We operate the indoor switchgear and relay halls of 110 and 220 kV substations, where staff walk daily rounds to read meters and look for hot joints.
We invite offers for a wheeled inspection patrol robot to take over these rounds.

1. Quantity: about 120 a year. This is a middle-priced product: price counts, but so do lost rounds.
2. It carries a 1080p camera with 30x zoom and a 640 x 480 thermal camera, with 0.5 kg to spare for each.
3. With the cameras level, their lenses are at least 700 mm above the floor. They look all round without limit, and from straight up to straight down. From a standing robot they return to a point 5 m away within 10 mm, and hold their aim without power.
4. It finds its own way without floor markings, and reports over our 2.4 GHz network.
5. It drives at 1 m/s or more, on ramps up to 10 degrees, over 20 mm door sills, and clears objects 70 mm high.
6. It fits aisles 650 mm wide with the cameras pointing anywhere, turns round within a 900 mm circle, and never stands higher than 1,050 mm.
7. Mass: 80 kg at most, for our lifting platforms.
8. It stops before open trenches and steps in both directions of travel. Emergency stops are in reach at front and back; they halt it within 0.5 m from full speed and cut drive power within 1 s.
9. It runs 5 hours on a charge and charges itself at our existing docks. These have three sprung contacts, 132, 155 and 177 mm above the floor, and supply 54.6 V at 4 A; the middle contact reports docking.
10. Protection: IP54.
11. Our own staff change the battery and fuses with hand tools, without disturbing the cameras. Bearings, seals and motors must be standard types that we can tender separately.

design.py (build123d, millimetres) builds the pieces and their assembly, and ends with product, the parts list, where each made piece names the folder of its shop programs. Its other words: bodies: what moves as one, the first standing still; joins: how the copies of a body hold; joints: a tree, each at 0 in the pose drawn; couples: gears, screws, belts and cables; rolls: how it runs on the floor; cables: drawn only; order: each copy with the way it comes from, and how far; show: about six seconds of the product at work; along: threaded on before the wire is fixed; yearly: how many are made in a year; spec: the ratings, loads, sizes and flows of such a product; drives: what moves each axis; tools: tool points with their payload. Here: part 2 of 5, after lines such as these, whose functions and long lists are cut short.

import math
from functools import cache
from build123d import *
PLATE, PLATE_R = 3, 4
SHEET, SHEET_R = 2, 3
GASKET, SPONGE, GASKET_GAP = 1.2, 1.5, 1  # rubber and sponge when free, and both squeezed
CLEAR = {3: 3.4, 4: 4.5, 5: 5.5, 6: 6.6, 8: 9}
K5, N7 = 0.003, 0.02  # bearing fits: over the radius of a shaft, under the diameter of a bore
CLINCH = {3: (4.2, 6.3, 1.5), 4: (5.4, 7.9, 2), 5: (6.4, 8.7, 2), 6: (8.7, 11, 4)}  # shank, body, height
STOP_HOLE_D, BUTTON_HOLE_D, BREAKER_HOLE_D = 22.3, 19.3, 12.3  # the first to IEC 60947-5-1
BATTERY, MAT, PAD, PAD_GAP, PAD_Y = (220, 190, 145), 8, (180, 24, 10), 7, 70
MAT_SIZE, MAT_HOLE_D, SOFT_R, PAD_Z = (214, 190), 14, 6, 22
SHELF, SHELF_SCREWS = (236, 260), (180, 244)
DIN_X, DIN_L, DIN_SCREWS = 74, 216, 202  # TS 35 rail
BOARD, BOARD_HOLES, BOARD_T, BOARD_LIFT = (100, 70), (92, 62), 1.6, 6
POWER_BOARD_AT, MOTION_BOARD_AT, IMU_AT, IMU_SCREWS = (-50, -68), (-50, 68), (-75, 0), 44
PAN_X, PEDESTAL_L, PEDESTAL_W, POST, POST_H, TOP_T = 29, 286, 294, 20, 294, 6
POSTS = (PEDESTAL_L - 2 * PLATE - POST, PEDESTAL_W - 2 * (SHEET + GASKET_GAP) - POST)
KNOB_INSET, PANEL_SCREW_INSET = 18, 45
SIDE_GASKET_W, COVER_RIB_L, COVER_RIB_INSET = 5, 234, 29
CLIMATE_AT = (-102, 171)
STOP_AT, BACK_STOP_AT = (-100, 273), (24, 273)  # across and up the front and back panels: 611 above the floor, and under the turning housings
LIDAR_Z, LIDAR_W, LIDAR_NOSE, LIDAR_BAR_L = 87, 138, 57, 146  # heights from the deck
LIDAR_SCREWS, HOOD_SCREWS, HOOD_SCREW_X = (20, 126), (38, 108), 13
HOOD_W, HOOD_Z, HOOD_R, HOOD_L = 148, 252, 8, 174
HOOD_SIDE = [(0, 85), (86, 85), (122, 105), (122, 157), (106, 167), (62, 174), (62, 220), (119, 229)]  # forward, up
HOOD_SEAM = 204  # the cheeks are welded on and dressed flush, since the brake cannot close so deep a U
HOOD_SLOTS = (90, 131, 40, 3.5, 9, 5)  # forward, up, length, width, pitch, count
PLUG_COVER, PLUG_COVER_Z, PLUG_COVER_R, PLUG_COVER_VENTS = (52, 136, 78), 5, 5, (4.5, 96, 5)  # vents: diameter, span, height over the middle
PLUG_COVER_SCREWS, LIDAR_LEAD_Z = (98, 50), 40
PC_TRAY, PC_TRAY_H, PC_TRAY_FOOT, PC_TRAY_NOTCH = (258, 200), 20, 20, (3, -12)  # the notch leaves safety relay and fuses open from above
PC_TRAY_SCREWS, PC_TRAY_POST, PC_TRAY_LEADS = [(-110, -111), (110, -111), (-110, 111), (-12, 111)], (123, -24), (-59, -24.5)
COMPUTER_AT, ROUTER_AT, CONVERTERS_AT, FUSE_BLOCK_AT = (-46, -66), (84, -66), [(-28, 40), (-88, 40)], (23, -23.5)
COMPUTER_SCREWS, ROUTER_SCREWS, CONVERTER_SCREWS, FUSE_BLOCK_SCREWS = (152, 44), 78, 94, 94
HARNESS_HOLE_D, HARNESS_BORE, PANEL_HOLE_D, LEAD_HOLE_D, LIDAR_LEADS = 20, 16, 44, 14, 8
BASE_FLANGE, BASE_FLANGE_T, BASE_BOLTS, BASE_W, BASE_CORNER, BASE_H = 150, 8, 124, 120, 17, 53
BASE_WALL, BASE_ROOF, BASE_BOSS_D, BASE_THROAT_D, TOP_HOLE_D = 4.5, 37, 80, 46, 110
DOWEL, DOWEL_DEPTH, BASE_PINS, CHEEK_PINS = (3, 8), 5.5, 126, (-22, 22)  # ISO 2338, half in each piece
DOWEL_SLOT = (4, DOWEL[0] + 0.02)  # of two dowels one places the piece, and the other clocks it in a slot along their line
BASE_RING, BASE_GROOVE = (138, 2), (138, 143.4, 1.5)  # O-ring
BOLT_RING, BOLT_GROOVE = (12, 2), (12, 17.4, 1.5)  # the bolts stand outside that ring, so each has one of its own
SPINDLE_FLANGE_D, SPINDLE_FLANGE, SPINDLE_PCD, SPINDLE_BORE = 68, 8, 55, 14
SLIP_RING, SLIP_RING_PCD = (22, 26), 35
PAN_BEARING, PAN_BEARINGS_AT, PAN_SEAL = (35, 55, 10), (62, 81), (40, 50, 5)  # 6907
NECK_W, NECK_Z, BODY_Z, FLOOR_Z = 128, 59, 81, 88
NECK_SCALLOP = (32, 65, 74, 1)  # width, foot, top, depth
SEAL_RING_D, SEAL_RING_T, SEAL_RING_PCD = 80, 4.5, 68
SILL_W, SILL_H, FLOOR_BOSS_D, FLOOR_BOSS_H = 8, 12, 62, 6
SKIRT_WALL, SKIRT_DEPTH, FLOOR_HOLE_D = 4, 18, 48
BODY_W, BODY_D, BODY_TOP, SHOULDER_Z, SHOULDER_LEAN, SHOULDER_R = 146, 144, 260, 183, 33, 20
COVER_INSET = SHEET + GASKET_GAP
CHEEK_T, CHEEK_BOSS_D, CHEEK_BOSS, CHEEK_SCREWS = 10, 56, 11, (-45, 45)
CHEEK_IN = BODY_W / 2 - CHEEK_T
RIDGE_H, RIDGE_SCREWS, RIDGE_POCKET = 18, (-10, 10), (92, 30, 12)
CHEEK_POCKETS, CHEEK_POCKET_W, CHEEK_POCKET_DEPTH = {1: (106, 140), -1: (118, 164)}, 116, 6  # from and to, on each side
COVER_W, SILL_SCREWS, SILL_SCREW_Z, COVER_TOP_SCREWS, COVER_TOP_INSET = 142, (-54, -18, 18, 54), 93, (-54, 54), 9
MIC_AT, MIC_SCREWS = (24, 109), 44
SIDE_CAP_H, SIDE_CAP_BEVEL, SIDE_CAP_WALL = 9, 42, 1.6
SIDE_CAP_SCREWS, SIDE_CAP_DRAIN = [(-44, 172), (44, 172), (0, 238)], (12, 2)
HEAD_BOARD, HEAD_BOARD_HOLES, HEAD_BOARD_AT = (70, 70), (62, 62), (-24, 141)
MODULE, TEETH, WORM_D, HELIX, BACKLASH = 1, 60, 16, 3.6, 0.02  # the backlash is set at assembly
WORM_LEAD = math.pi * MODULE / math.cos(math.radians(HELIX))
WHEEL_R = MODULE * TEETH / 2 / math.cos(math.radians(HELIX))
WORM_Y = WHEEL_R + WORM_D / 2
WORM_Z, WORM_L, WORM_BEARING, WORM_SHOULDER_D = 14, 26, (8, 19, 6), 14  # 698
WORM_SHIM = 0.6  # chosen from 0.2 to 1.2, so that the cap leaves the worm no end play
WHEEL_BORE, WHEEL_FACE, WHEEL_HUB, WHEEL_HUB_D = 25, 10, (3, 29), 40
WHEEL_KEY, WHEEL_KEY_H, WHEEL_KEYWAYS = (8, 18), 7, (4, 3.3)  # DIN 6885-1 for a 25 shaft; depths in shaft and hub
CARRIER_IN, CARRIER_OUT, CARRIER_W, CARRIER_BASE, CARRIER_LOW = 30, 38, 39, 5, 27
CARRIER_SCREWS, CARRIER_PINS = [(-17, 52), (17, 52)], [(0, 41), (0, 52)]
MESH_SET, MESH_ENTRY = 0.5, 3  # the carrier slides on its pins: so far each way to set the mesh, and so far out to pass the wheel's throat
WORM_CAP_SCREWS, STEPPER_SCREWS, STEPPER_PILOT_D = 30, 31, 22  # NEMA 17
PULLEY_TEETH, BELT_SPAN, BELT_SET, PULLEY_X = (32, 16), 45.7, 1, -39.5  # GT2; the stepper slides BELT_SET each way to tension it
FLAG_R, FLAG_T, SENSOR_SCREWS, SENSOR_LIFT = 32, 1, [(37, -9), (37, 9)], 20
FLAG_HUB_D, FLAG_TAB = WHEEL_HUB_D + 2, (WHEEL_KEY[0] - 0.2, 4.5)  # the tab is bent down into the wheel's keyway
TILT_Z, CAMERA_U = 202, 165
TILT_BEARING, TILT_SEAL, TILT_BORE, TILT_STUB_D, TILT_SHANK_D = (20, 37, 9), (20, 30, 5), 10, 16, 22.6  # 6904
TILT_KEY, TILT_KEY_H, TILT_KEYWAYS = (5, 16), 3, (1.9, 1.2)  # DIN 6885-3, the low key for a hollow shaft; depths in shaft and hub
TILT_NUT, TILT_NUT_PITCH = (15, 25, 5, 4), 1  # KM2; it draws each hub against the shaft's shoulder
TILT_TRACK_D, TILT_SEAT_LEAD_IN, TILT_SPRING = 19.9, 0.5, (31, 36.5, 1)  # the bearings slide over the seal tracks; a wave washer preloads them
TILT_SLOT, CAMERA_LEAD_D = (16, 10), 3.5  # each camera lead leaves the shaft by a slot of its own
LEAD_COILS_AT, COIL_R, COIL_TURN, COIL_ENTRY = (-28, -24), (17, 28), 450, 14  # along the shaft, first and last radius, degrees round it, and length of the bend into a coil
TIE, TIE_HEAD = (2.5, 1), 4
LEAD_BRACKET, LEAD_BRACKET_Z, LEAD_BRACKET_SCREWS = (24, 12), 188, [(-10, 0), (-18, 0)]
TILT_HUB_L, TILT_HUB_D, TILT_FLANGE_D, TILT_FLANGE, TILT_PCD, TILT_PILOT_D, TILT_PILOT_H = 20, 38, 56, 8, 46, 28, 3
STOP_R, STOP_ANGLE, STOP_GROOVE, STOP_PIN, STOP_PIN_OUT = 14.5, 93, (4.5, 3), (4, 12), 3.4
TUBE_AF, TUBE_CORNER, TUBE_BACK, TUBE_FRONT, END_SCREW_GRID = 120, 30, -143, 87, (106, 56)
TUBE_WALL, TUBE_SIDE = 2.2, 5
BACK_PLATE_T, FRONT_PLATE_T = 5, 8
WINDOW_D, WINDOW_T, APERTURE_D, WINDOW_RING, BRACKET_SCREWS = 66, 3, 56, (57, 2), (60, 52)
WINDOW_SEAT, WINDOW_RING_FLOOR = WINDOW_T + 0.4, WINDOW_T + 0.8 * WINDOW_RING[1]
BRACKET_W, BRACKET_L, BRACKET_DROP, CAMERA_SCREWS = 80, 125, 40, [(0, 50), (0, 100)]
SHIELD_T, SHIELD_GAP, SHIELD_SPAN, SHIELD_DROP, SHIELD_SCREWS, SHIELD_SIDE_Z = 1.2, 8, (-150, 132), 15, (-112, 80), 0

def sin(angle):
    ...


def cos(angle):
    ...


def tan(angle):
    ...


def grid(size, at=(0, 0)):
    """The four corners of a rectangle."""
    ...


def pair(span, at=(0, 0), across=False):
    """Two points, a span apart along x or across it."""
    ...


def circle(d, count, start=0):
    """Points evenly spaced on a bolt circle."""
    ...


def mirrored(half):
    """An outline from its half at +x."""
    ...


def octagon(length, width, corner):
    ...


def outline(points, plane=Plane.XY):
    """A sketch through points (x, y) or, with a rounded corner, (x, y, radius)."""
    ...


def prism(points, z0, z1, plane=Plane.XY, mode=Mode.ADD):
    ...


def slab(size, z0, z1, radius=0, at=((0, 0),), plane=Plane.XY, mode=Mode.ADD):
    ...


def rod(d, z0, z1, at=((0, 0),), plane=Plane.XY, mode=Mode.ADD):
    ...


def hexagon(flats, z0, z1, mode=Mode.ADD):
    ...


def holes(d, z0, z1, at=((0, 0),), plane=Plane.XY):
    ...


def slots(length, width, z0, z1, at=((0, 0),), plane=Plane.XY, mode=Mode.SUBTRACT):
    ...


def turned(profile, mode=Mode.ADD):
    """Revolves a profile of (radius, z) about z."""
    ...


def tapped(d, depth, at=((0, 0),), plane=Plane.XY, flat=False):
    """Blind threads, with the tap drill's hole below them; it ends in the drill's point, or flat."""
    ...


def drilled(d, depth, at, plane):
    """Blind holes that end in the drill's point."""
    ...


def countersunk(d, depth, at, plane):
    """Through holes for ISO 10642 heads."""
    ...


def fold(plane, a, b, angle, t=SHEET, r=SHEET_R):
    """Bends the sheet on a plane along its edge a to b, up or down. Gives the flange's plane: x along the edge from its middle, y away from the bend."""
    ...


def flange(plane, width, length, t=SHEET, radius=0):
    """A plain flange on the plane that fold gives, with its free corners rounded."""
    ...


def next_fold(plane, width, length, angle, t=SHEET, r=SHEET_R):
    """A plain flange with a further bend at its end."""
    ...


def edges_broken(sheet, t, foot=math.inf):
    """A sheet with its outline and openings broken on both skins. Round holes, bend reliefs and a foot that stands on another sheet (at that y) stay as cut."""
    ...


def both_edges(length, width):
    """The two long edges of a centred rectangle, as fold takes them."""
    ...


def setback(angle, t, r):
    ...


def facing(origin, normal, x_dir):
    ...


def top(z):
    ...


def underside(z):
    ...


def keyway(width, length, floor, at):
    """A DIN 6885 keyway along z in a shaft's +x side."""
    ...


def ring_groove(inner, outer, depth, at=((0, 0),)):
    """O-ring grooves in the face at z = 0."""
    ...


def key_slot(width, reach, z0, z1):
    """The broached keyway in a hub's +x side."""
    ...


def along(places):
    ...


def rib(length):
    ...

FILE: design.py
@cache
def make_battery_pad():
    with BuildPart() as part:
        slab(PAD, 0, PAD[2], SOFT_R)
    return part.part


BOARD_POSTS = grid(BOARD_HOLES, POWER_BOARD_AT) + grid(BOARD_HOLES, MOTION_BOARD_AT)
SHELF_NUTS = pair(DIN_SCREWS, (DIN_X, 0), across=True) + pair(IMU_SCREWS, IMU_AT)


@cache
def make_shelf():
    with BuildPart() as part:
        slab(SHELF, 0, SHEET, 8)
        holes(CLEAR[5], 0, SHEET, grid(SHELF_SCREWS))
        holes(CLINCH[3][0], 0, SHEET, BOARD_POSTS)
        holes(CLINCH[4][0], 0, SHEET, SHELF_NUTS)
    return part.part


def circuit_board(size, screws):
    with BuildPart() as part:
        slab(size, 0, BOARD_T)
        holes(3.2, 0, BOARD_T, grid(screws))
    return part.part


@cache
def make_power_board():
    return circuit_board(BOARD, BOARD_HOLES)


@cache
def make_motion_board():
    return circuit_board(BOARD, BOARD_HOLES)


@cache
def make_head_board():
    return circuit_board(HEAD_BOARD, HEAD_BOARD_HOLES)


# Pedestal: panels lie with x across, y up from the deck and z outward

PANEL_SCREWS = grid((POSTS[1], POST_H - 2 * PANEL_SCREW_INSET), (0, POST_H / 2))
KNOBS = grid((POSTS[0], POST_H - 2 * KNOB_INSET), (0, POST_H / 2)) + pair(POSTS[0], (0, POST_H / 2))
LIDAR_BAR_Y = HOOD_W / 2 - SHEET - POST / 2
LIDAR_HOLES = [p for z in LIDAR_SCREWS for p in pair(2 * LIDAR_BAR_Y - 6, (0, LIDAR_Z + z))]
PLUG_COVER_HOLES = grid(PLUG_COVER_SCREWS, (0, PLUG_COVER_Z + PLUG_COVER[2] / 2))


@cache
def make_post():
    with BuildPart() as part:
        slab((POST, POST), -POST_H / 2, POST_H / 2)
        for end in (top(POST_H / 2), underside(-POST_H / 2)):
            tapped(5, 11.3, plane=end)
        tapped(4, 9.2, pair(POST_H - 2 * PANEL_SCREW_INSET), facing((POST / 2, 0, 0), (1, 0, 0), (0, 0, 1)))
        tapped(4, 9, [*pair(POST_H - 2 * KNOB_INSET), (0, 0)], facing((0, POST / 2, 0), (0, 1, 0), (0, 0, 1)))
    return part.part


@cache
def make_pedestal_rail():
    half = (POSTS[0] - POST) / 2
    with BuildPart() as part:
        slab((POST, POST), -half, half, 0.5, plane=Plane.YZ)
        slab((POST - 4, POST - 4), -half, half, plane=Plane.YZ, mode=Mode.SUBTRACT)
        holes(3.4, -POST / 2, 0, plane=Plane.XZ)  # vent for welding
    return part.part


@cache
def make_pedestal_top():
    with BuildPart() as part:
        slab((PEDESTAL_L, PEDESTAL_W), 0, TOP_T, 3)
        holes(6.2, 0, TOP_T, grid(POSTS))
        holes(CLEAR[8], 0, TOP_T, grid((BASE_BOLTS, BASE_BOLTS)))
        holes(DOWEL[0], 0, TOP_T, pair(BASE_PINS))
        holes(TOP_HOLE_D, 0, TOP_T)
    return part.part


def end_panel(t):
    slab((POSTS[1] + POST, POST_H - 1), 0, t, 1, [(0, POST_H / 2)])
    holes(CLEAR[4], 0, t, PANEL_SCREWS)


@cache
def make_pedestal_front():
    with BuildPart() as part:
        end_panel(PLATE)
        holes(16.3, 0, PLATE, [(-CLIMATE_AT[0], CLIMATE_AT[1])])
        holes(CLEAR[6], 0, PLATE, LIDAR_HOLES)
        holes(CLEAR[4], 0, PLATE, PLUG_COVER_HOLES)
        holes(PANEL_HOLE_D, 0, PLATE, [(0, LIDAR_LEAD_Z)])
        holes(STOP_HOLE_D, 0, PLATE, [STOP_AT])
    return part.part


@cache
def make_pedestal_back():
    with BuildPart() as part:
        end_panel(PLATE)
        holes(STOP_HOLE_D, 0, PLATE, [BACK_STOP_AT])
    return part.part


@cache
def make_side_cover():
    with BuildPart() as part:
        slab((PEDESTAL_L, POST_H - 3), 0, SHEET, 2, [(0, POST_H / 2)])
        holes(CLEAR[4], 0, SHEET, KNOBS)
    return part.part


@cache
def make_side_gasket():
    with BuildPart() as part:
        opening = (POSTS[0] - POST + 1, POST_H - 2 * POST + 2)
        slab([v + 2 * SIDE_GASKET_W for v in opening], 0, SPONGE, 2 + SIDE_GASKET_W, [(0, POST_H / 2)])
        slab(opening, 0, SPONGE, 2, [(0, POST_H / 2)], mode=Mode.SUBTRACT)
    return part.part


@cache
def make_cover_rib():
    """It keeps a side cover flat on its gasket between the thumb screws."""
    return rib(COVER_RIB_L)


@cache
def make_lidar_bar():
    """z runs forward from the panel, x outward."""
    with BuildPart() as part:
        slab((POST, LIDAR_BAR_L), 0, POST)
        holes(CLEAR[6], 0, POST, [(-3, z - LIDAR_BAR_L / 2) for z in LIDAR_SCREWS])
        tapped(5, 10, [(z - LIDAR_BAR_L / 2, 0) for z in HOOD_SCREWS], facing((POST / 2, 0, HOOD_SCREW_X), (1, 0, 0), (0, 1, 0)))
    return part.part


def hood():
    """Roof and cheeks as one: x runs forward from the pedestal, z up from the deck."""
    back, reach = HOOD_R + SHEET, HOOD_SIDE[-1][0]
    half, roof = HOOD_W / 2 - back, top(HOOD_Z - SHEET)
    radii = (2, 12, 10, 10, 6, 20, 20, 3)
    forward, up, length, width, pitch, count = HOOD_SLOTS
    prism([(0, -half), (reach, -half), (reach, 3 - half), (HOOD_L - 20, 6 - half, 30), (HOOD_L, -35, 30), (HOOD_L, 35, 30), (HOOD_L - 20, half - 6, 30), (reach, half - 3), (reach, half), (0, half)], 0, SHEET, roof)
    for way, a, b in ((1, (0, half), (reach, half)), (-1, (reach, -half), (0, -half))):
        side = fold(roof, a, b, -90, SHEET, HOOD_R)
        profile = [(way * (x - reach / 2), HOOD_Z - back - z, r) for (x, z), r in zip(HOOD_SIDE, radii)]
        prism([(-way * reach / 2, 0), *profile, (way * reach / 2, 0)], 0, SHEET, side)
    slots(length, width, -HOOD_W / 2, HOOD_W / 2, [(forward, up + (k - count // 2) * pitch) for k in range(count)], Plane.XZ)
    holes(CLEAR[5], -HOOD_W / 2, HOOD_W / 2, [(HOOD_SCREW_X, LIDAR_Z + z) for z in HOOD_SCREWS], Plane.XZ)


@cache
def make_lidar_hood():
    with BuildPart() as part:
        hood()
        split(bisect_by=top(HOOD_SEAM), keep=Keep.TOP)
    return part.part


HOOD_CHEEK = Plane.XZ.offset(HOOD_W / 2 - SHEET)


@cache
def make_hood_cheek():
    with BuildPart() as part:
        hood()
        split(bisect_by=top(HOOD_SEAM), keep=Keep.BOTTOM)
        split(bisect_by=Plane.XZ, keep=Keep.TOP)
    return part.part


@cache
def make_plug_cover():
    """x runs up, z forward from the pedestal."""
    depth, width, height = PLUG_COVER
    back, face = PLUG_COVER_R + SHEET, top(depth - SHEET)
    with BuildPart() as part:
        slab((height, width - 2 * back), 0, SHEET, plane=face)
        for edge in both_edges(height, width - 2 * back):
            side = fold(face, *edge, -90, SHEET, PLUG_COVER_R)
            flange(next_fold(side, height, depth - 2 * back, -90, SHEET, PLUG_COVER_R), height, 18, radius=3)
        holes(CLINCH[4][0], 0, SHEET, grid(PLUG_COVER_SCREWS[::-1]))
        holes(PLUG_COVER_VENTS[0], 0, SHEET, pair(PLUG_COVER_VENTS[1], (PLUG_COVER_VENTS[2], 0), across=True), face)
    return part.part


UNIT_SCREWS = grid(COMPUTER_SCREWS, COMPUTER_AT) + pair(ROUTER_SCREWS, ROUTER_AT) + [p for at in CONVERTERS_AT for p in pair(CONVERTER_SCREWS, at, across=True)] + pair(FUSE_BLOCK_SCREWS, FUSE_BLOCK_AT)


@cache
def make_computer_tray():
    back, bed = SHEET + SHEET_R, top(PC_TRAY_H - SHEET)
    x, y, (notch_x, notch_y) = PC_TRAY[0] / 2, PC_TRAY[1] / 2 - back, PC_TRAY_NOTCH
    with BuildPart() as part:
        prism([(-x, -y), (x, -y), (x, notch_y, 4), (notch_x, notch_y, 2), (notch_x, y), (-x, y)], 0, SHEET, bed)
        for a, b in (((x, -y), (-x, -y)), ((-x, y), (notch_x, y))):
            length = math.dist(a, b)
            flange(next_fold(fold(bed, a, b, -90), length, PC_TRAY_H - 2 * back, 90), length, PC_TRAY_FOOT - SHEET_R, radius=3)
        slab((COMPUTER_SCREWS[0] - 30, COMPUTER_SCREWS[1] - 8), 0, SHEET, 8, [COMPUTER_AT], bed, Mode.SUBTRACT)
        holes(CLEAR[4], 0, SHEET, PC_TRAY_SCREWS)
        holes(CLEAR[4], 0, SHEET, [PC_TRAY_POST], bed)
        holes(CLINCH[4][0], 0, SHEET, UNIT_SCREWS, bed)
        holes(HARNESS_HOLE_D, 0, SHEET, [PC_TRAY_LEADS], bed)
    return part.part


# Pan axis: z = 0 is the pedestal's top; in the head, x is the tilt axis and y the line of sight


SPINDLE_FOOT = BASE_H - SPINDLE_FLANGE
BASE_PIN_HOLE, BASE_PIN_SLOT = pair(BASE_PINS)


@cache
def make_pan_base():
    room = BASE_W - 2 * BASE_WALL
    with BuildPart() as part:
        slab((BASE_FLANGE, BASE_FLANGE), 0, BASE_FLANGE_T, 12)
        prism([(*p, 6) for p in octagon(BASE_W, BASE_W, BASE_CORNER)], BASE_FLANGE_T, BASE_H)
        holes(CLEAR[8], 0, BASE_FLANGE_T, grid((BASE_BOLTS, BASE_BOLTS)))
        prism([(*p, 10) for p in octagon(room, room, BASE_CORNER - 1)], 0, BASE_H - BASE_WALL, mode=Mode.SUBTRACT)
        rod(BASE_BOSS_D, BASE_ROOF, BASE_H)
        drilled(DOWEL[0], DOWEL_DEPTH, [BASE_PIN_HOLE], underside(0))
        slots(*DOWEL_SLOT, 0, DOWEL_DEPTH, [BASE_PIN_SLOT])
        ring_groove(*BASE_GROOVE)
        ring_groove(*BOLT_GROOVE, grid((BASE_BOLTS, BASE_BOLTS)))
        holes(BASE_THROAT_D, BASE_ROOF, BASE_H)
        holes(SPINDLE_FLANGE_D, SPINDLE_FOOT, BASE_H)
        holes(CLEAR[5], BASE_ROOF, SPINDLE_FOOT, circle(SPINDLE_PCD, 4, 45))
    return part.part


WHEEL_KEY_FLOOR, WHEEL_KEY_TOP = WHEEL_BORE / 2 - WHEEL_KEYWAYS[0], WHEEL_BORE / 2 + WHEEL_KEYWAYS[1]


@cache
def make_pan_spindle():
    collar, seat, stub, bore, room = PAN_SEAL[0] / 2 - 0.015, PAN_BEARING[0] / 2 + K5, WHEEL_BORE / 2 - 0.015, SPINDLE_BORE / 2, SLIP_RING[0] / 2 + 0.5
    rim, step, nut = SPINDLE_FLANGE_D / 2 - 0.02, PAN_BEARINGS_AT[1] + PAN_BEARING[2] - 0.5, FLOOR_Z + WHEEL_HUB[1] + FLAG_T
    with BuildPart() as part:
        turned([(room, SPINDLE_FOOT), (rim - 0.5, SPINDLE_FOOT), (rim, SPINDLE_FOOT + 0.5), (rim, BASE_H), (collar, BASE_H), (collar, PAN_BEARINGS_AT[0] - 1.5),
                (collar - 0.5, PAN_BEARINGS_AT[0]), (seat, PAN_BEARINGS_AT[0]), (seat, step - 0.5), (seat - 0.5, step), (stub, step), (stub, nut + 7.5), (stub - 1, nut + 8.5), (bore + 1, nut + 8.5), (bore, nut + 7.5),
                (bore, SPINDLE_FOOT + SLIP_RING[1] + 3), (room, SPINDLE_FOOT + SLIP_RING[1] + 3)])
        keyway(*WHEEL_KEY, WHEEL_KEY_FLOOR, FLOOR_Z + WORM_Z)
        holes(5, SPINDLE_FOOT, BASE_H, circle(SPINDLE_PCD, 4, 45))
        tapped(3, 6.3, circle(SLIP_RING_PCD, 3), underside(SPINDLE_FOOT))
    return part.part


@cache
def make_seal_ring():
    seal, spigot, lift = PAN_SEAL[1] / 2, PAN_BEARING[1] / 2 - 0.03, PAN_BEARINGS_AT[0] - NECK_Z
    with BuildPart() as part:
        turned([(seal + 0.5, -SEAL_RING_T), (SEAL_RING_D / 2 - 0.5, -SEAL_RING_T), (SEAL_RING_D / 2, 0.5 - SEAL_RING_T), (SEAL_RING_D / 2, 0), (spigot, 0), (spigot, lift - 0.5), (spigot - 0.5, lift), (seal, lift), (seal, 0.5 - SEAL_RING_T)])
        countersunk(4, SEAL_RING_T, circle(SEAL_RING_PCD, 4, 45), underside(-SEAL_RING_T))
    return part.part


def bearing_spacer(bore, outside):
    """The two spacers are faced to one length, so that the locknut clamps solid and not through the balls."""
    inner, outer, length = bore / 2, outside / 2, PAN_BEARINGS_AT[1] - PAN_BEARINGS_AT[0] - PAN_BEARING[2]
    with BuildPart() as part:
        turned([(inner, 0), (outer - 0.4, 0), (outer, 0.4), (outer, length - 0.4), (outer - 0.4, length), (inner, length)])
    return part.part


@cache
def make_pan_spacer():
    return bearing_spacer(FLOOR_HOLE_D, PAN_BEARING[1] - 0.1)


@cache
def make_spindle_spacer():
    return bearing_spacer(PAN_BEARING[0] + 0.2, PAN_BEARING[0] + 6)


def drive_holes(plane):
    """Where a worm carrier and its home sensor stand."""
    tapped(4, 6.7, CARRIER_SCREWS, plane)
    drilled(DOWEL[0], DOWEL_DEPTH, CARRIER_PINS, plane)
    tapped(3, 6, SENSOR_SCREWS, plane)


FRAME_D = BODY_D - 2 * COVER_INSET
CHEEK_HOLES = [p for y in CHEEK_SCREWS for p in pair(BODY_W - CHEEK_T, (0, y))]
CHEEK_PIN_HOLES, CHEEK_PIN_SLOTS = (pair(BODY_W - CHEEK_T, (0, y)) for y in CHEEK_PINS)
CHEEK_DOWELS = CHEEK_PIN_HOLES + CHEEK_PIN_SLOTS
SILL = facing((0, -FRAME_D / 2, SILL_SCREW_Z), (0, -1, 0), (1, 0, 0))
NECK_FACE = facing((0, -NECK_W / 2, 0), (0, -1, 0), (1, 0, 0))
BOTH_FACES = [Rot(0, 0, 0), Rot(0, 0, 180)]


@cache
def make_head_floor():
    width, foot, brow, depth = NECK_SCALLOP
    with BuildPart() as part:
        slab((NECK_W, NECK_W), NECK_Z, BODY_Z, 8)
        slab([NECK_W - 2 * SKIRT_WALL] * 2, NECK_Z, NECK_Z + SKIRT_DEPTH, 7, mode=Mode.SUBTRACT)
        rod(SEAL_RING_D, NECK_Z, BODY_Z)
        slab((BODY_W, FRAME_D), BODY_Z, FLOOR_Z)
        slab((2 * CHEEK_IN - 0.2, SILL_W), FLOOR_Z, FLOOR_Z + SILL_H, at=pair(FRAME_D - SILL_W, across=True))
        rod(FLOOR_BOSS_D, FLOOR_Z, FLOOR_Z + FLOOR_BOSS_H)
        holes(PAN_BEARING[1] - N7, NECK_Z, PAN_BEARINGS_AT[1] + PAN_BEARING[2])
        holes(FLOOR_HOLE_D, NECK_Z, FLOOR_Z + FLOOR_BOSS_H)
        tapped(4, 8.7, circle(SEAL_RING_PCD, 4, 45), underside(NECK_Z))
        holes(CLEAR[4], BODY_Z, FLOOR_Z, CHEEK_HOLES)
        holes(DOWEL[0], BODY_Z, FLOOR_Z, CHEEK_PIN_HOLES)
        slots(*DOWEL_SLOT, FLOOR_Z - DOWEL_DEPTH, FLOOR_Z, [(y, -x) for x, y in CHEEK_PIN_SLOTS], Plane.XY.rotated((0, 0, 90)))
        drive_holes(top(FLOOR_Z))
        for turn in BOTH_FACES:
            tapped(3, 5.8, along(SILL_SCREWS), Plane(turn * SILL.location), flat=True)  # flat ends keep the sealed head closed
            prism([(0, foot - 1.5, 12), (width / 2 + 4, brow, 1.7), (-width / 2 - 4, brow, 1.7)], -depth, 0, Plane(turn * NECK_FACE.location), Mode.SUBTRACT)
    return part.part


def shoulder_y(z, inset):
    """Half the body's depth on its leaning shoulder, inset under the cover's skin."""
    return BODY_D / 2 - (z - SHOULDER_Z) * tan(SHOULDER_LEAN) - inset / cos(SHOULDER_LEAN)


SHOULDER_KNEE = SHOULDER_Z - COVER_INSET * tan(SHOULDER_LEAN / 2)
SHOULDER_L = (BODY_TOP - SHOULDER_Z) / cos(SHOULDER_LEAN) - 1
SHOULDER = facing(Vector(0, -BODY_D / 2, SHOULDER_Z) + Vector(0, sin(SHOULDER_LEAN), cos(SHOULDER_LEAN)) * (SHOULDER_L - COVER_TOP_INSET), (0, -cos(SHOULDER_LEAN), sin(SHOULDER_LEAN)), (1, 0, 0))
RIDGE_HOLES = [(y, BODY_TOP - RIDGE_H / 2) for y in RIDGE_SCREWS]
TILT_DRIVE = facing((CHEEK_IN, 0, TILT_Z), (-1, 0, 0), (0, 1, 0))


def tilt_seat(side):
    """Depth of a cheek's bearing seat; that of the board cheek holds the wave washer too."""
    return TILT_BEARING[2] + TILT_SPRING[2] * (side < 0)


def head_side(foot):
    """The outline of the head's frame, seen along the tilt axis."""
    return mirrored([(FRAME_D / 2, foot), (FRAME_D / 2, SHOULDER_KNEE, SHOULDER_R - GASKET_GAP), (shoulder_y(BODY_TOP, COVER_INSET), BODY_TOP)])


def cheek(side):
    """A side plate of the head with its bearing boss; side 1 is at +x."""
    inside = facing((side * CHEEK_IN, 0, 0), (side, 0, 0), (0, side, 0))
    height, axis = CHEEK_T + CHEEK_BOSS, [(0, TILT_Z)]
    prism(head_side(FLOOR_Z), 0, CHEEK_T, inside)
    rod(CHEEK_BOSS_D, CHEEK_T, height, axis, inside)
    low, high = CHEEK_POCKETS[side]
    slab((CHEEK_POCKET_W, high - low), 0, CHEEK_POCKET_DEPTH, 8, [(0, (low + high) / 2)], inside, Mode.SUBTRACT)
    holes(TILT_BEARING[1], 0, tilt_seat(side), axis, inside)  # H7: the outer ring slides in
    holes(TILT_SEAL[1], 0, TILT_BEARING[2] + TILT_SEAL[2] + 1, axis, inside)
    holes(TILT_BEARING[0] + 1, 0, height, axis, inside)
    ends = [(STOP_R * sin(a), TILT_Z - STOP_R * cos(a)) for a in (-STOP_ANGLE, STOP_ANGLE)]
    with BuildSketch(inside.offset(height)) as groove:  # for the stop pin
        with Locations(*axis):
            Circle(STOP_R + STOP_GROOVE[0] / 2)
            Circle(STOP_R - STOP_GROOVE[0] / 2, mode=Mode.SUBTRACT)
        Polygon(*axis, *mirrored([(2 * ends[1][0], 2 * ends[1][1] - TILT_Z), (0, BODY_TOP)]), align=None, mode=Mode.SUBTRACT)
        with Locations(*ends):
            Circle(STOP_GROOVE[0] / 2)
    extrude(groove.sketch, STOP_GROOVE[1], dir=-inside.z_dir, mode=Mode.SUBTRACT)
    countersunk(4, CHEEK_T, RIDGE_HOLES, inside.offset(CHEEK_T))
    tapped(3, 6, SIDE_CAP_SCREWS, inside.offset(CHEEK_T))
    tapped(4, 10.2, [p for p in CHEEK_HOLES if p[0] * side > 0], underside(FLOOR_Z))
    drilled(DOWEL[0], DOWEL_DEPTH, [p for p in CHEEK_DOWELS if p[0] * side > 0], underside(FLOOR_Z))


@cache
def make_drive_cheek():
    with BuildPart() as part:
        cheek(1)
        drive_holes(TILT_DRIVE)
    return part.part


HEAD_BOARD_SEAT = facing((-CHEEK_IN, *HEAD_BOARD_AT), (1, 0, 0), (0, 1, 0))
MIC_SEAT = facing((-BODY_W / 2, *MIC_AT), (-1, 0, 0), (0, -1, 0))
LEAD_BRACKET_SEAT = facing((-CHEEK_IN, -COIL_R[1] - CAMERA_LEAD_D / 2, LEAD_BRACKET_Z), (1, 0, 0), (0, 1, 0))


@cache
def make_board_cheek():
    with BuildPart() as part:
        cheek(-1)
        tapped(3, 6, grid(HEAD_BOARD_HOLES), HEAD_BOARD_SEAT)
        tapped(3, 5, LEAD_BRACKET_SCREWS, LEAD_BRACKET_SEAT)
        tapped(3, 6, pair(MIC_SCREWS), MIC_SEAT)
        holes(6.5, -CHEEK_T, 0, plane=MIC_SEAT)
    return part.part


def side_cap():
    """A bevelled shell over a cheek and its screws: x across, y up the head, z outward."""
    skin, roof = outline(head_side(BODY_Z)), SIDE_CAP_H - SIDE_CAP_WALL
    extrude(skin, SIDE_CAP_H, dir=(0, 0, 1), taper=SIDE_CAP_BEVEL)
    with BuildSketch() as hollow:
        add(skin)
        offset(amount=-SIDE_CAP_WALL / cos(SIDE_CAP_BEVEL), kind=Kind.INTERSECTION)
    extrude(hollow.sketch, roof, dir=(0, 0, 1), taper=SIDE_CAP_BEVEL, mode=Mode.SUBTRACT)
    rod(8, 0, SIDE_CAP_H, SIDE_CAP_SCREWS)
    holes(CLEAR[3], 0, SIDE_CAP_H, SIDE_CAP_SCREWS)
    holes(CHEEK_BOSS_D + 1, 0, SIDE_CAP_H, [(0, TILT_Z)])
    slab((SIDE_CAP_DRAIN[0], 2 * SIDE_CAP_H), 0, SIDE_CAP_DRAIN[1], at=[(SIDE_CAP_SCREWS[1][0], BODY_Z)], mode=Mode.SUBTRACT)


@cache
def make_drive_cap():
    with BuildPart() as part:
        side_cap()
    return part.part


@cache
def make_board_cap():
    """With room for the microphone."""
    at = [(-MIC_AT[0], MIC_AT[1])]
    with BuildPart() as part:
        side_cap()
        holes(37, 0, SIDE_CAP_H, at)
        slots(MIC_SCREWS + 11, 17, 0, SIDE_CAP_H, at)
    return part.part


TIE_SPAN = [CHEEK_IN + x + side * (CAMERA_LEAD_D / 2 + 0.5) for x, side in zip(LEAD_COILS_AT, (-1, 1))]  # from the board cheek


@cache
def make_lead_bracket():
    """It stands on the board cheek. A tie through its slot holds the outer ends of both coils, so that no pull reaches the plugs."""
    (length, width), back = LEAD_BRACKET, SHEET + SHEET_R
    with BuildPart() as part:
        prism([(-length, -width / 2, 3), (-back, -width / 2), (-back, width / 2), (-length, width / 2, 3)], 0, SHEET)
        flange(fold(Plane.XY, (-back, width / 2), (-back, -width / 2), 90), width, TIE_SPAN[1] - back, radius=2)
        holes(CLEAR[3], 0, SHEET, LEAD_BRACKET_SCREWS)
        slab((TIE[0] + 1.5, 2.5), -SHEET, 0, 0.5, [(0, TIE_SPAN[0] - 1.25)], Plane.YZ, Mode.SUBTRACT)
    return part.part


def ridge_section():
    return mirrored([(shoulder_y(z, COVER_INSET), z) for z in (BODY_TOP - RIDGE_H, BODY_TOP)])


@cache
def make_head_ridge():
    with BuildPart() as part:
        prism(ridge_section(), -CHEEK_IN, CHEEK_IN, Plane.YZ)
        slab(RIDGE_POCKET, 0, RIDGE_POCKET[2], 7, plane=top(BODY_TOP - RIDGE_H), mode=Mode.SUBTRACT)
        for turn in BOTH_FACES:
            tapped(4, 7.2, RIDGE_HOLES, Plane(turn * Plane.YZ.offset(CHEEK_IN).location))
            tapped(4, 6.2, along(COVER_TOP_SCREWS), Plane(turn * SHOULDER.offset(-COVER_INSET).location))
    return part.part


def head_upright(inset):
    return facing((0, inset - BODY_D / 2, 0), (0, -1, 0), (1, 0, 0))

def head_skin(inset, t, width):
    """A sheet over the head's back: upright below, leaning in above. Its outside lies inset under the cover's."""
    back = setback(SHOULDER_LEAN, SHEET, SHOULDER_R)
    upright = head_upright(inset + t)
    prism(mirrored([(width / 2, BODY_Z + 1, 3), (width / 2, SHOULDER_Z - back)]), 0, t, upright)
    shoulder = fold(upright, (-width / 2, SHOULDER_Z - back), (width / 2, SHOULDER_Z - back), -SHOULDER_LEAN, t, SHOULDER_R + SHEET - inset - t)
    flange(shoulder, width, SHOULDER_L - back, t, 3)
    holes(CLEAR[3], -1, COVER_INSET, along(SILL_SCREWS), SILL)
    holes(CLEAR[4], -2 * COVER_INSET, 0, along(COVER_TOP_SCREWS), SHOULDER)


@cache
def make_head_cover():
    with BuildPart() as part:
        head_skin(0, SHEET, COVER_W)
    return part.part


@cache
def make_head_gasket():
    with BuildPart() as part:
        head_skin(SHEET, SPONGE, COVER_W - 2)
        holes(6.2, -1, COVER_INSET, along(SILL_SCREWS), SILL)
        holes(8.2, -2 * COVER_INSET, 0, along(COVER_TOP_SCREWS), SHOULDER)
        back = setback(SHOULDER_LEAN, SHEET, SHOULDER_R)
        slab((2 * CHEEK_IN, SHOULDER_Z - back - FLOOR_Z - SILL_H), 0, BODY_D, 0, [(0, (SHOULDER_Z - back + FLOOR_Z + SILL_H) / 2)], Plane.XZ, Mode.SUBTRACT)
        slab((2 * CHEEK_IN, SHOULDER_L), -2 * SHOULDER_R, 0, 0, [(0, -SHOULDER_L / 2 - COVER_TOP_INSET)], SHOULDER, Mode.SUBTRACT)
    return part.part


# Worm drive: z is the wheel's axis, and the worm lies along x

STEPPER_Z = WORM_Z + BELT_SPAN
CARRIER_TOP = STEPPER_Z + STEPPER_SCREWS / 2 + 5.5
CARRIER_NOTCH = (2 * CARRIER_IN - 4, FLOOR_BOSS_D + 2)
STEPPER_HOLES = grid((STEPPER_SCREWS, STEPPER_SCREWS))
WORM_AXIS = facing((0, WORM_Y, WORM_Z), (1, 0, 0), (0, 1, 0))
STEPPER_FACE = facing((-CARRIER_IN, WORM_Y, STEPPER_Z), (-1, 0, 0), (0, -1, 0))
# Width, x, and from and to along y of the carrier's slots: one for both pins, and one for each screw
CARRIER_SLOTS = [(DOWEL_SLOT[1], 0, CARRIER_PINS[0][1] - MESH_ENTRY, CARRIER_PINS[1][1] + MESH_SET), *[(CLEAR[4], x, y - MESH_SET, y + MESH_SET) for x, y in CARRIER_SCREWS]]


@cache
def make_worm_carrier():
    side = facing((0, WORM_Y, 0), (0, -1, 0), (1, 0, 0))
    with BuildPart() as part:
        prism([(-CARRIER_OUT, 0), (CARRIER_OUT, 0), (CARRIER_OUT, CARRIER_LOW), (CARRIER_IN, CARRIER_LOW), (CARRIER_IN, CARRIER_BASE, 8.5), (-CARRIER_IN, CARRIER_BASE, 8.5), (-CARRIER_IN, CARRIER_TOP), (-CARRIER_OUT, CARRIER_TOP)],
              -CARRIER_W / 2, CARRIER_W / 2, side)
        slab(CARRIER_NOTCH, 0, WORM_Z, mode=Mode.SUBTRACT)
        holes(WORM_BEARING[1], -CARRIER_IN - WORM_BEARING[2], CARRIER_OUT, plane=WORM_AXIS)
        holes(WORM_SHOULDER_D, -CARRIER_OUT, -CARRIER_IN, plane=WORM_AXIS)
        holes(3, CARRIER_IN, CARRIER_OUT, pair(WORM_CAP_SCREWS), WORM_AXIS)
        for width, at in ((STEPPER_PILOT_D + 0.2, [(0, 0)]), (CLEAR[3], STEPPER_HOLES)):
            slots(width + 2 * BELT_SET, width, 0, CARRIER_OUT - CARRIER_IN, at, facing(STEPPER_FACE.origin, STEPPER_FACE.z_dir, (0, 0, 1)))
        for width, x, start, end in CARRIER_SLOTS:
            slots(end - start + width, width, 0, CARRIER_BASE, [((start + end) / 2, -x)], Plane.XY.rotated((0, 0, 90)))
    return part.part


@cache
def make_worm_cap():
    with BuildPart() as part:
        slab((WORM_CAP_SCREWS + 10, 24), 0, PLATE, 4)
        holes(WORM_SHOULDER_D, 0, PLATE)
        holes(CLEAR[3], 0, PLATE, pair(WORM_CAP_SCREWS))
    return part.part


WORM_TIP, WORM_ROOT, WORM_ROOT_W = WORM_D / 2 + MODULE, WORM_D / 2 - 1.25 * MODULE, 0.7
WORM_ENDS = (PULLEY_X - 14.5, CARRIER_OUT - WORM_SHIM)
WORM_BEARINGS_AT = (-CARRIER_IN - WORM_BEARING[2], WORM_ENDS[1] - WORM_BEARING[2])


def worm_blank():
    seat, shank, far = WORM_BEARING[0] / 2 + K5, 5.5, WORM_BEARINGS_AT[1]
    return [(0, WORM_ENDS[0]), (seat - 0.5, WORM_ENDS[0]), (seat - 0.015, WORM_ENDS[0] + 0.5), (seat - 0.015, -CARRIER_OUT), (seat, 1 - CARRIER_OUT), (seat, -CARRIER_IN), (shank, -CARRIER_IN), (shank, -WORM_L / 2), (WORM_ROOT - 0.2, -WORM_L / 2),
            (WORM_TIP, 2.5 - WORM_L / 2), (WORM_TIP, WORM_L / 2 - 2.5), (WORM_ROOT - 0.2, WORM_L / 2), (shank, WORM_L / 2), (shank, far), (seat, far), (seat, WORM_ENDS[1] - 0.5), (seat - 0.5, WORM_ENDS[1]), (0, WORM_ENDS[1])]


@cache
def make_worm():
    over = WORM_TIP + 0.3
    mouth = WORM_ROOT_W / 2 + (over - WORM_ROOT) * tan(20)
    with BuildPart(mode=Mode.PRIVATE) as groove:
        path = Edge.make_helix(WORM_LEAD, WORM_LEAD, WORM_D / 2)
        sweep(outline([(WORM_ROOT, -WORM_ROOT_W / 2), (over, -mouth), (over, mouth), (WORM_ROOT, WORM_ROOT_W / 2)], Plane.XZ), path, is_frenet=True)
    with BuildPart() as part:
        turned(worm_blank())
        for k in range(-5, 5):
            add(Pos(0, 0, k * WORM_LEAD) * groove.part, mode=Mode.SUBTRACT)
    return part.part


def wheel_flank(side, z, reach):
    """The point of a tooth gap's flank, z off the wheel's middle, that meets the worm's thread at reach from the worm's axis."""
    r, advance = math.hypot(reach, z), WORM_LEAD / math.tau
    across = side * ((WORM_LEAD - WORM_ROOT_W + BACKLASH) / 2 - (r - WORM_ROOT) * tan(20)) + advance * math.atan2(z, reach)
    slope = -side * tan(20) * reach / r - advance * z / r**2
    ahead, out = (WORM_D / 2 - reach) / slope, WORM_Y - reach
    angle = math.degrees(math.atan2(ahead, out) + (across - ahead) / WHEEL_R)
    return Vector(math.hypot(ahead, out), 0, WORM_Z + z).rotate(Axis.Z, angle)


def wheel_gap():
    """One tooth gap, on +x. It wraps round the worm, so that the two touch along a line."""
    sections = []
    for z in [k * (WHEEL_FACE + 0.4) / 6 for k in range(-3, 4)]:
        root, mouth = math.sqrt((WORM_TIP + 0.4) ** 2 - z * z), WORM_ROOT - 0.3
        left, right = ([wheel_flank(side, z, reach) for reach in (root, (root + mouth) / 2, mouth)] for side in (-1, 1))
        sections.append(Wire([Edge.make_three_point_arc(*left), Edge.make_line(left[2], right[2]), Edge.make_three_point_arc(*right[::-1]), Edge.make_line(right[0], left[0])]))
    return Solid.make_loft(sections)


@cache
def make_worm_wheel():  # a stock throated wheel, since the shop's hob cannot sink into a blank
    bore, rim, (low, high), z0, z1 = WHEEL_BORE / 2, WHEEL_R + 1.4 * MODULE, WHEEL_HUB, WORM_Z - WHEEL_FACE / 2, WORM_Z + WHEEL_FACE / 2
    gap, hub = wheel_gap(), WHEEL_HUB_D / 2
    with BuildPart() as part:
        turned([(bore + 0.5, low), (hub, low), (hub, z0), (rim, z0), (rim, z1), (hub, z1), (hub, high), (bore + 0.5, high), (bore, high - 0.5), (bore, low + 0.5)])
        with Locations((0, 0, WORM_Z)):
            Torus(WORM_Y, WORM_D / 2 - MODULE, mode=Mode.SUBTRACT)
        add([Rot(0, 0, (k + 0.5) * 360 / TEETH) * gap for k in range(TEETH)], mode=Mode.SUBTRACT)
        key_slot(WHEEL_KEY[0], WHEEL_KEY_TOP, *WHEEL_HUB)
    return part.part


@cache
def make_home_flag():
    """The vane's edge stands square to the keyway: it meets the beam with the cameras level, and with the head looking ahead."""
    width, length = FLAG_TAB
    with BuildPart() as part:
        rod(2 * FLAG_R, 0, FLAG_T)
        slab((FLAG_R, 2 * FLAG_R), 0, FLAG_T, at=[(FLAG_R / 2, 0)], mode=Mode.SUBTRACT)
        rod(FLAG_HUB_D, 0, FLAG_T)
        holes(WHEEL_BORE + 0.3, 0, FLAG_T)
        key_slot(width + 2 * FLAG_T, WHEEL_KEY_TOP + FLAG_T, 0, FLAG_T)
        slab((FLAG_T, width), 0, FLAG_T, at=[(WHEEL_KEY_TOP + FLAG_T / 2, 0)])
        flange(fold(Plane.XY, (WHEEL_KEY_TOP, -width / 2), (WHEEL_KEY_TOP, width / 2), -90, FLAG_T, FLAG_T), width, length, FLAG_T)
    return part.part


# Tilt axis: the shaft and hubs lie along z, with their keyways toward +x

TILT_HUB_U = CAMERA_U - TUBE_AF / 2 - TILT_HUB_L
TILT_KEY_FLOOR, TILT_KEY_TOP = TILT_STUB_D / 2 - TILT_KEYWAYS[0], TILT_STUB_D / 2 + TILT_KEYWAYS[1]
TILT_STUB_U, TILT_NUT_U = TILT_HUB_U + TILT_HUB_L - 1, TILT_HUB_U + TILT_HUB_L + TILT_PILOT_H
TILT_KEY_U, TILT_THREAD = (TILT_HUB_U + TILT_STUB_U) / 2, (TILT_STUB_U + 2, TILT_NUT_U + TILT_NUT[2] + 1.5)
LEAD_R = (TILT_SHANK_D + CAMERA_LEAD_D) / 2  # where a lead lies on the shaft
LEAD_TIES_AT = [x + side * (COIL_ENTRY + TIE[0] / 2) for x, side in zip(LEAD_COILS_AT, (-1, 1))]
TILT_SLOTS_AT = [x + side * (TIE[0] + TILT_SLOT[0]) / 2 for x, side in zip(LEAD_TIES_AT, (-1, 1))]


@cache
def make_tilt_shaft():
    end, stub, seat, wheel, bore = TILT_THREAD[1], TILT_STUB_D / 2 - 0.015, TILT_BEARING[0] / 2 + K5, WHEEL_BORE / 2 - 0.015, TILT_BORE / 2
    collar, nut = CHEEK_IN - WHEEL_HUB[0], CHEEK_IN - WHEEL_HUB[1] - FLAG_T
    track, step, shank_r, thread = TILT_TRACK_D / 2, CHEEK_IN + TILT_BEARING[2], TILT_SHANK_D / 2, TILT_NUT[0] / 2
    tail = [(seat, CHEEK_IN), (seat, step), (track, step + TILT_SEAT_LEAD_IN), (track, TILT_HUB_U - 1.2), (track - 0.3, TILT_HUB_U), (stub, TILT_HUB_U), (stub, TILT_STUB_U - 0.5), (thread, TILT_STUB_U),
            (thread, end - 0.7), (thread - 0.7, end), (bore + 0.5, end), (bore, end - 0.5)]
    with BuildPart() as part:
        turned([*[(r, -z) for r, z in reversed(tail)], (shank_r, -CHEEK_IN), (shank_r, nut - 10), (wheel, nut - 8.8), (wheel, collar), (16, collar), (16, CHEEK_IN - 0.8), (12, CHEEK_IN - 0.8), (12, CHEEK_IN), *tail])
        keyway(*WHEEL_KEY, WHEEL_KEY_FLOOR, CHEEK_IN - WORM_Z)
        for side in (-1, 1):
            keyway(*TILT_KEY, TILT_KEY_FLOOR, side * TILT_KEY_U)
        slots(*TILT_SLOT, 0, WHEEL_BORE, along(TILT_SLOTS_AT), facing((0, 0, 0), (-1, 0, 0), (0, 0, 1)))
    return part.part


@cache
def make_tilt_hub():
    bore, boss, rim, pilot, step, end = TILT_STUB_D / 2, TILT_HUB_D / 2, TILT_FLANGE_D / 2, TILT_PILOT_D / 2 - 0.05, TILT_HUB_L - TILT_FLANGE, TILT_HUB_L + TILT_PILOT_H
    with BuildPart() as part:
        turned([(bore + 0.3, 0), (boss - 0.5, 0), (boss, 0.5), (boss, step), (rim, step), (rim, TILT_HUB_L), (pilot, TILT_HUB_L), (pilot, end - 0.5), (pilot - 0.5, end), (bore, end), (bore, 0.3)])
        key_slot(TILT_KEY[0], TILT_KEY_TOP, 0, end)
        holes(CLEAR[4], step, TILT_HUB_L, circle(TILT_PCD, 4, 45))
        drilled(STOP_PIN[0] + 0.1, STOP_PIN[1] - STOP_PIN_OUT, [(STOP_R, 0)], underside(0))
    return part.part


# Camera housings: y is the line of sight; side 1 is the housing at +x


def tube_section():
    """Outline and bore of the extrusion, which is thicker where screws go in."""
    half, (x, z) = TUBE_AF / 2, (v / 2 for v in END_SCREW_GRID)
    slant = TUBE_AF - TUBE_CORNER - TUBE_WALL * math.sqrt(2)
    quarter = [(half - TUBE_SIDE, z - 7), (x - 4.5, z - 4), (x - 4.5, z + 4), (slant - z - 6, z + 6), (slant - half + TUBE_WALL, half - TUBE_WALL), (8, half - TUBE_WALL), (5.5, half - TUBE_SIDE)]
    return octagon(TUBE_AF, TUBE_AF, TUBE_CORNER), mirrored([(u, -v) for u, v in reversed(quarter)] + quarter)


def shield_seats(side):
    """The top and the outer side of a housing, with the sunshield's screws along x."""
    return [facing((0, 0, TUBE_AF / 2), (0, 0, 1), (0, 1, 0)), facing((side * TUBE_AF / 2, 0, SHIELD_SIDE_Z), (side, 0, 0), (0, 1, 0))]


TUBE_ENDS = [facing((0, TUBE_BACK, 0), (0, -1, 0), (1, 0, 0)), facing((0, TUBE_FRONT, 0), (0, 1, 0), (-1, 0, 0))]


def tube(side):
    skin, bore = tube_section()
    inner = facing((-side * TUBE_AF / 2, 0, 0), (-side, 0, 0), (0, 1, 0))
    with BuildPart() as part:
        prism(skin, TUBE_BACK - TUBE_FRONT, 0, TUBE_ENDS[0])
        prism(bore, TUBE_BACK - TUBE_FRONT, 0, TUBE_ENDS[0], Mode.SUBTRACT)
        for end in TUBE_ENDS:
            tapped(4, 11.2, grid(END_SCREW_GRID), end)
        for seat in shield_seats(side):
            holes(4, -TUBE_SIDE, 0, along(SHIELD_SCREWS), seat)
        holes(TILT_PILOT_D, -TUBE_AF, 0, plane=inner)  # for the hub's pilot, and across from it for the locknut's socket
        holes(4, -TUBE_SIDE, 0, circle(TILT_PCD, 4, 45), inner)
    return part.part


@cache
def make_camera_tube():
    return tube(-1)


@cache
def make_thermal_tube():
    return tube(1)


def end_plate(t, inset=0):
    prism([(*p, 2) for p in octagon(TUBE_AF - 2 * inset, TUBE_AF - 2 * inset, TUBE_CORNER - inset / 2)], 0, t)
    holes(CLEAR[4], 0, t, grid(END_SCREW_GRID))


@cache
def make_back_plate():
    with BuildPart() as part:
        end_plate(BACK_PLATE_T)
        countersunk(4, BACK_PLATE_T, grid(END_SCREW_GRID), top(BACK_PLATE_T))
    return part.part


@cache
def make_front_plate():
    with BuildPart() as part:
        end_plate(FRONT_PLATE_T)
        countersunk(4, FRONT_PLATE_T, grid(END_SCREW_GRID), top(FRONT_PLATE_T))
        holes(APERTURE_D, 0, FRONT_PLATE_T)
        holes(WINDOW_RING[0] + 2 * WINDOW_RING[1] + 0.4, 0, WINDOW_RING_FLOOR)
        holes(WINDOW_D + 0.3, 0, WINDOW_SEAT)
        tapped(3, 4.8, grid(BRACKET_SCREWS), underside(0))
    return part.part


@cache
def make_tube_gasket():
    x, z = (v / 2 for v in END_SCREW_GRID)
    quarter = [(x + 1, z - 8), (x - 6, z - 5), (x - 6, z + 8), (TUBE_CORNER - 2, TUBE_AF / 2 - 5)]
    with BuildPart() as part:
        end_plate(GASKET, 0.2)
        prism(mirrored([(u, -v) for u, v in reversed(quarter)] + quarter), 0, GASKET, mode=Mode.SUBTRACT)
    return part.part


CAMERA_BED = facing((0, -BRACKET_DROP, 0), (0, 1, 0), (1, 0, 0))


@cache
def make_camera_bracket():
    """It clamps the window and carries the camera: z = 0 is the front plate's back."""
    low, face = SHEET_R - BRACKET_DROP, top(-SHEET)
    with BuildPart() as part:
        prism(mirrored([(BRACKET_W / 2, low), (BRACKET_W / 2, BRACKET_DROP, 10)]), 0, SHEET, face)
        flange(fold(face, (BRACKET_W / 2, low), (-BRACKET_W / 2, low), -90), BRACKET_W, BRACKET_L, radius=6)
        holes(APERTURE_D + 2, -SHEET, 0)
        holes(CLEAR[3], -SHEET, 0, grid(BRACKET_SCREWS))
        holes(7, -SHEET, 0, CAMERA_SCREWS, CAMERA_BED)
    return part.part


def shield_roof(side):
    return facing((0, sum(SHIELD_SPAN) / 2, TUBE_AF / 2 + SHIELD_GAP), (0, 0, 1), (0, -side, 0))


def shield_sheet(side):
    """A sunshield as it is cut and bent."""
    half, length, back = TUBE_AF / 2 + SHIELD_GAP, SHIELD_SPAN[1] - SHIELD_SPAN[0], SHEET_R * tan(22.5)
    flat = half - TUBE_CORNER - SHIELD_GAP * (1 - tan(22.5))
    slant = (half - flat) * math.sqrt(2)
    roof = shield_roof(side)
    outer, inner = both_edges(length, 2 * (flat - back))
    with BuildPart() as part:
        slab((length, 2 * (flat - back)), 0, SHIELD_T, plane=roof)
        flange(fold(roof, *inner, -45, SHIELD_T), length, slant - back, SHIELD_T, 2)
        flange(next_fold(fold(roof, *outer, -45, SHIELD_T), length, slant - 2 * back, -45, SHIELD_T), length, flat - back + SHIELD_DROP, SHIELD_T, 3)
        for seat in shield_seats(side):
            holes(CLEAR[4], SHIELD_GAP, SHIELD_GAP + SHIELD_T, along(SHIELD_SCREWS), seat)
    return part.part


@cache
def make_camera_shield():
    return edges_broken(shield_sheet(-1), SHIELD_T)


@cache
def make_thermal_shield():
    return edges_broken(shield_sheet(1), SHIELD_T)


# Standard parts

SOCKET = {3: 2.5, 4: 3, 5: 4, 6: 5, 8: 6}


def shank(d, length):
    return [(0, -length), (0.39 * d, -length), (d / 2, 0.11 * d - length)]


@cache
def make_cap_screw(d, length):  # ISO 4762
    head = {3: 5.5, 4: 7, 5: 8.5, 6: 10, 8: 13}[d] / 2
    with BuildPart() as part:
        turned([*shank(d, length), (d / 2, 0), (head, 0), (head, 0.9 * d), (0.9 * head, d), (0, d)])
        hexagon(SOCKET[d], 0.45 * d, d, Mode.SUBTRACT)
    return part.part


@cache
def make_button_screw(d, length):  # ISO 7380
    head, height = {3: 5.7, 4: 7.6, 5: 9.5, 6: 10.5, 6.35: 11.1}[d] / 2, 0.55 * d
    with BuildPart() as part:
        turned([*shank(d, length), (d / 2, 0), (head, 0), (head, 0.15 * height), (0.9 * head, 0.4 * height), (0.7 * head, 0.72 * height), (0.45 * head, height), (0, height)])
        hexagon(0.62 * d, 0.4 * height, height, Mode.SUBTRACT)
    return part.part


@cache
def make_flat_screw(d, length):  # ISO 10642
    with BuildPart() as part:
        turned([*shank(d, length), (d / 2, -0.62 * d), (1.12 * d, 0), (0, 0)])
        hexagon(0.62 * d, -0.44 * d, 0, Mode.SUBTRACT)
    return part.part


@cache
def make_hex_bolt(d, length):  # ISO 4017
    with BuildPart() as part:
        turned([*shank(d, length), (d / 2, 0), (0, 0)])
        hexagon(13, 0, 5.3)
    return part.part


@cache
def make_set_screw(d, length):  # ISO 4026
    with BuildPart() as part:
        turned([*shank(d, length), (d / 2, 0), (0, 0)])
        hexagon(d / 2, -0.4 * length, 0, Mode.SUBTRACT)
    return part.part


@cache
def make_tapping_screw():
    with BuildPart() as part:
        turned([(0, -9.5), (0.3, -9.5), (1.45, -7.2), (1.45, 0), (2.75, 0), (2.75, 1.4), (1.8, 2.4), (0, 2.4)])
        for size in ((3, 0.7), (0.7, 3)):
            slab(size, 1.1, 2.4, mode=Mode.SUBTRACT)
    return part.part


@cache
def make_thumb_screw():
    with BuildPart() as part:
        turned([*shank(4, 10), (2, 0), (5, 0), (5, 1.5), (7.5, 1.5), (7.5, 7, 1.5), (0, 7)])
        holes(1.6, 1.5, 7, circle(15.6, 16))
    return part.part


@cache
def make_nut(d, flats, height):
    with BuildPart() as part:
        hexagon(flats, 0, height)
        holes(d, 0, height)
    return part.part


@cache
def make_insert_nut(d, flats, body, height):  # ISO 7040
    with BuildPart() as part:
        hexagon(flats, 0, body)
        turned([(0, body), (0.47 * flats, body), (0.4 * flats, height), (0, height)])
        holes(d, 0, height)
    return part.part


@cache
def make_locknut(d, outside, height, slot):  # DIN 981
    with BuildPart() as part:
        turned([(d / 2, 0), (0.42 * outside, 0), (outside / 2, 1.5), (outside / 2, height), (d / 2, height)])
        for turn in (0, 90):
            slab((4, slot), 0, height, at=pair(outside), plane=Plane.XY.rotated((0, 0, turn)), mode=Mode.SUBTRACT)
    return part.part


@cache
def make_ring(bore, outside, height):
    with BuildPart() as part:
        rod(outside, 0, height)
        holes(bore, 0, height)
    return part.part


@cache
def make_clinch_nut(d):
    neck, body, height = CLINCH[d]
    with BuildPart() as part:
        turned([(d / 2, -0.9), (neck / 2, -0.9), (neck / 2, 0), (body / 2, 0), (body / 2, height), (d / 2, height)])
    return part.part


@cache
def make_pillar():
    with BuildPart() as part:
        hexagon(5.5, 0, 8)
        turned([*shank(3, 5), (1.5, 0), (0, 0)])
        holes(3, 2, 8)
    return part.part
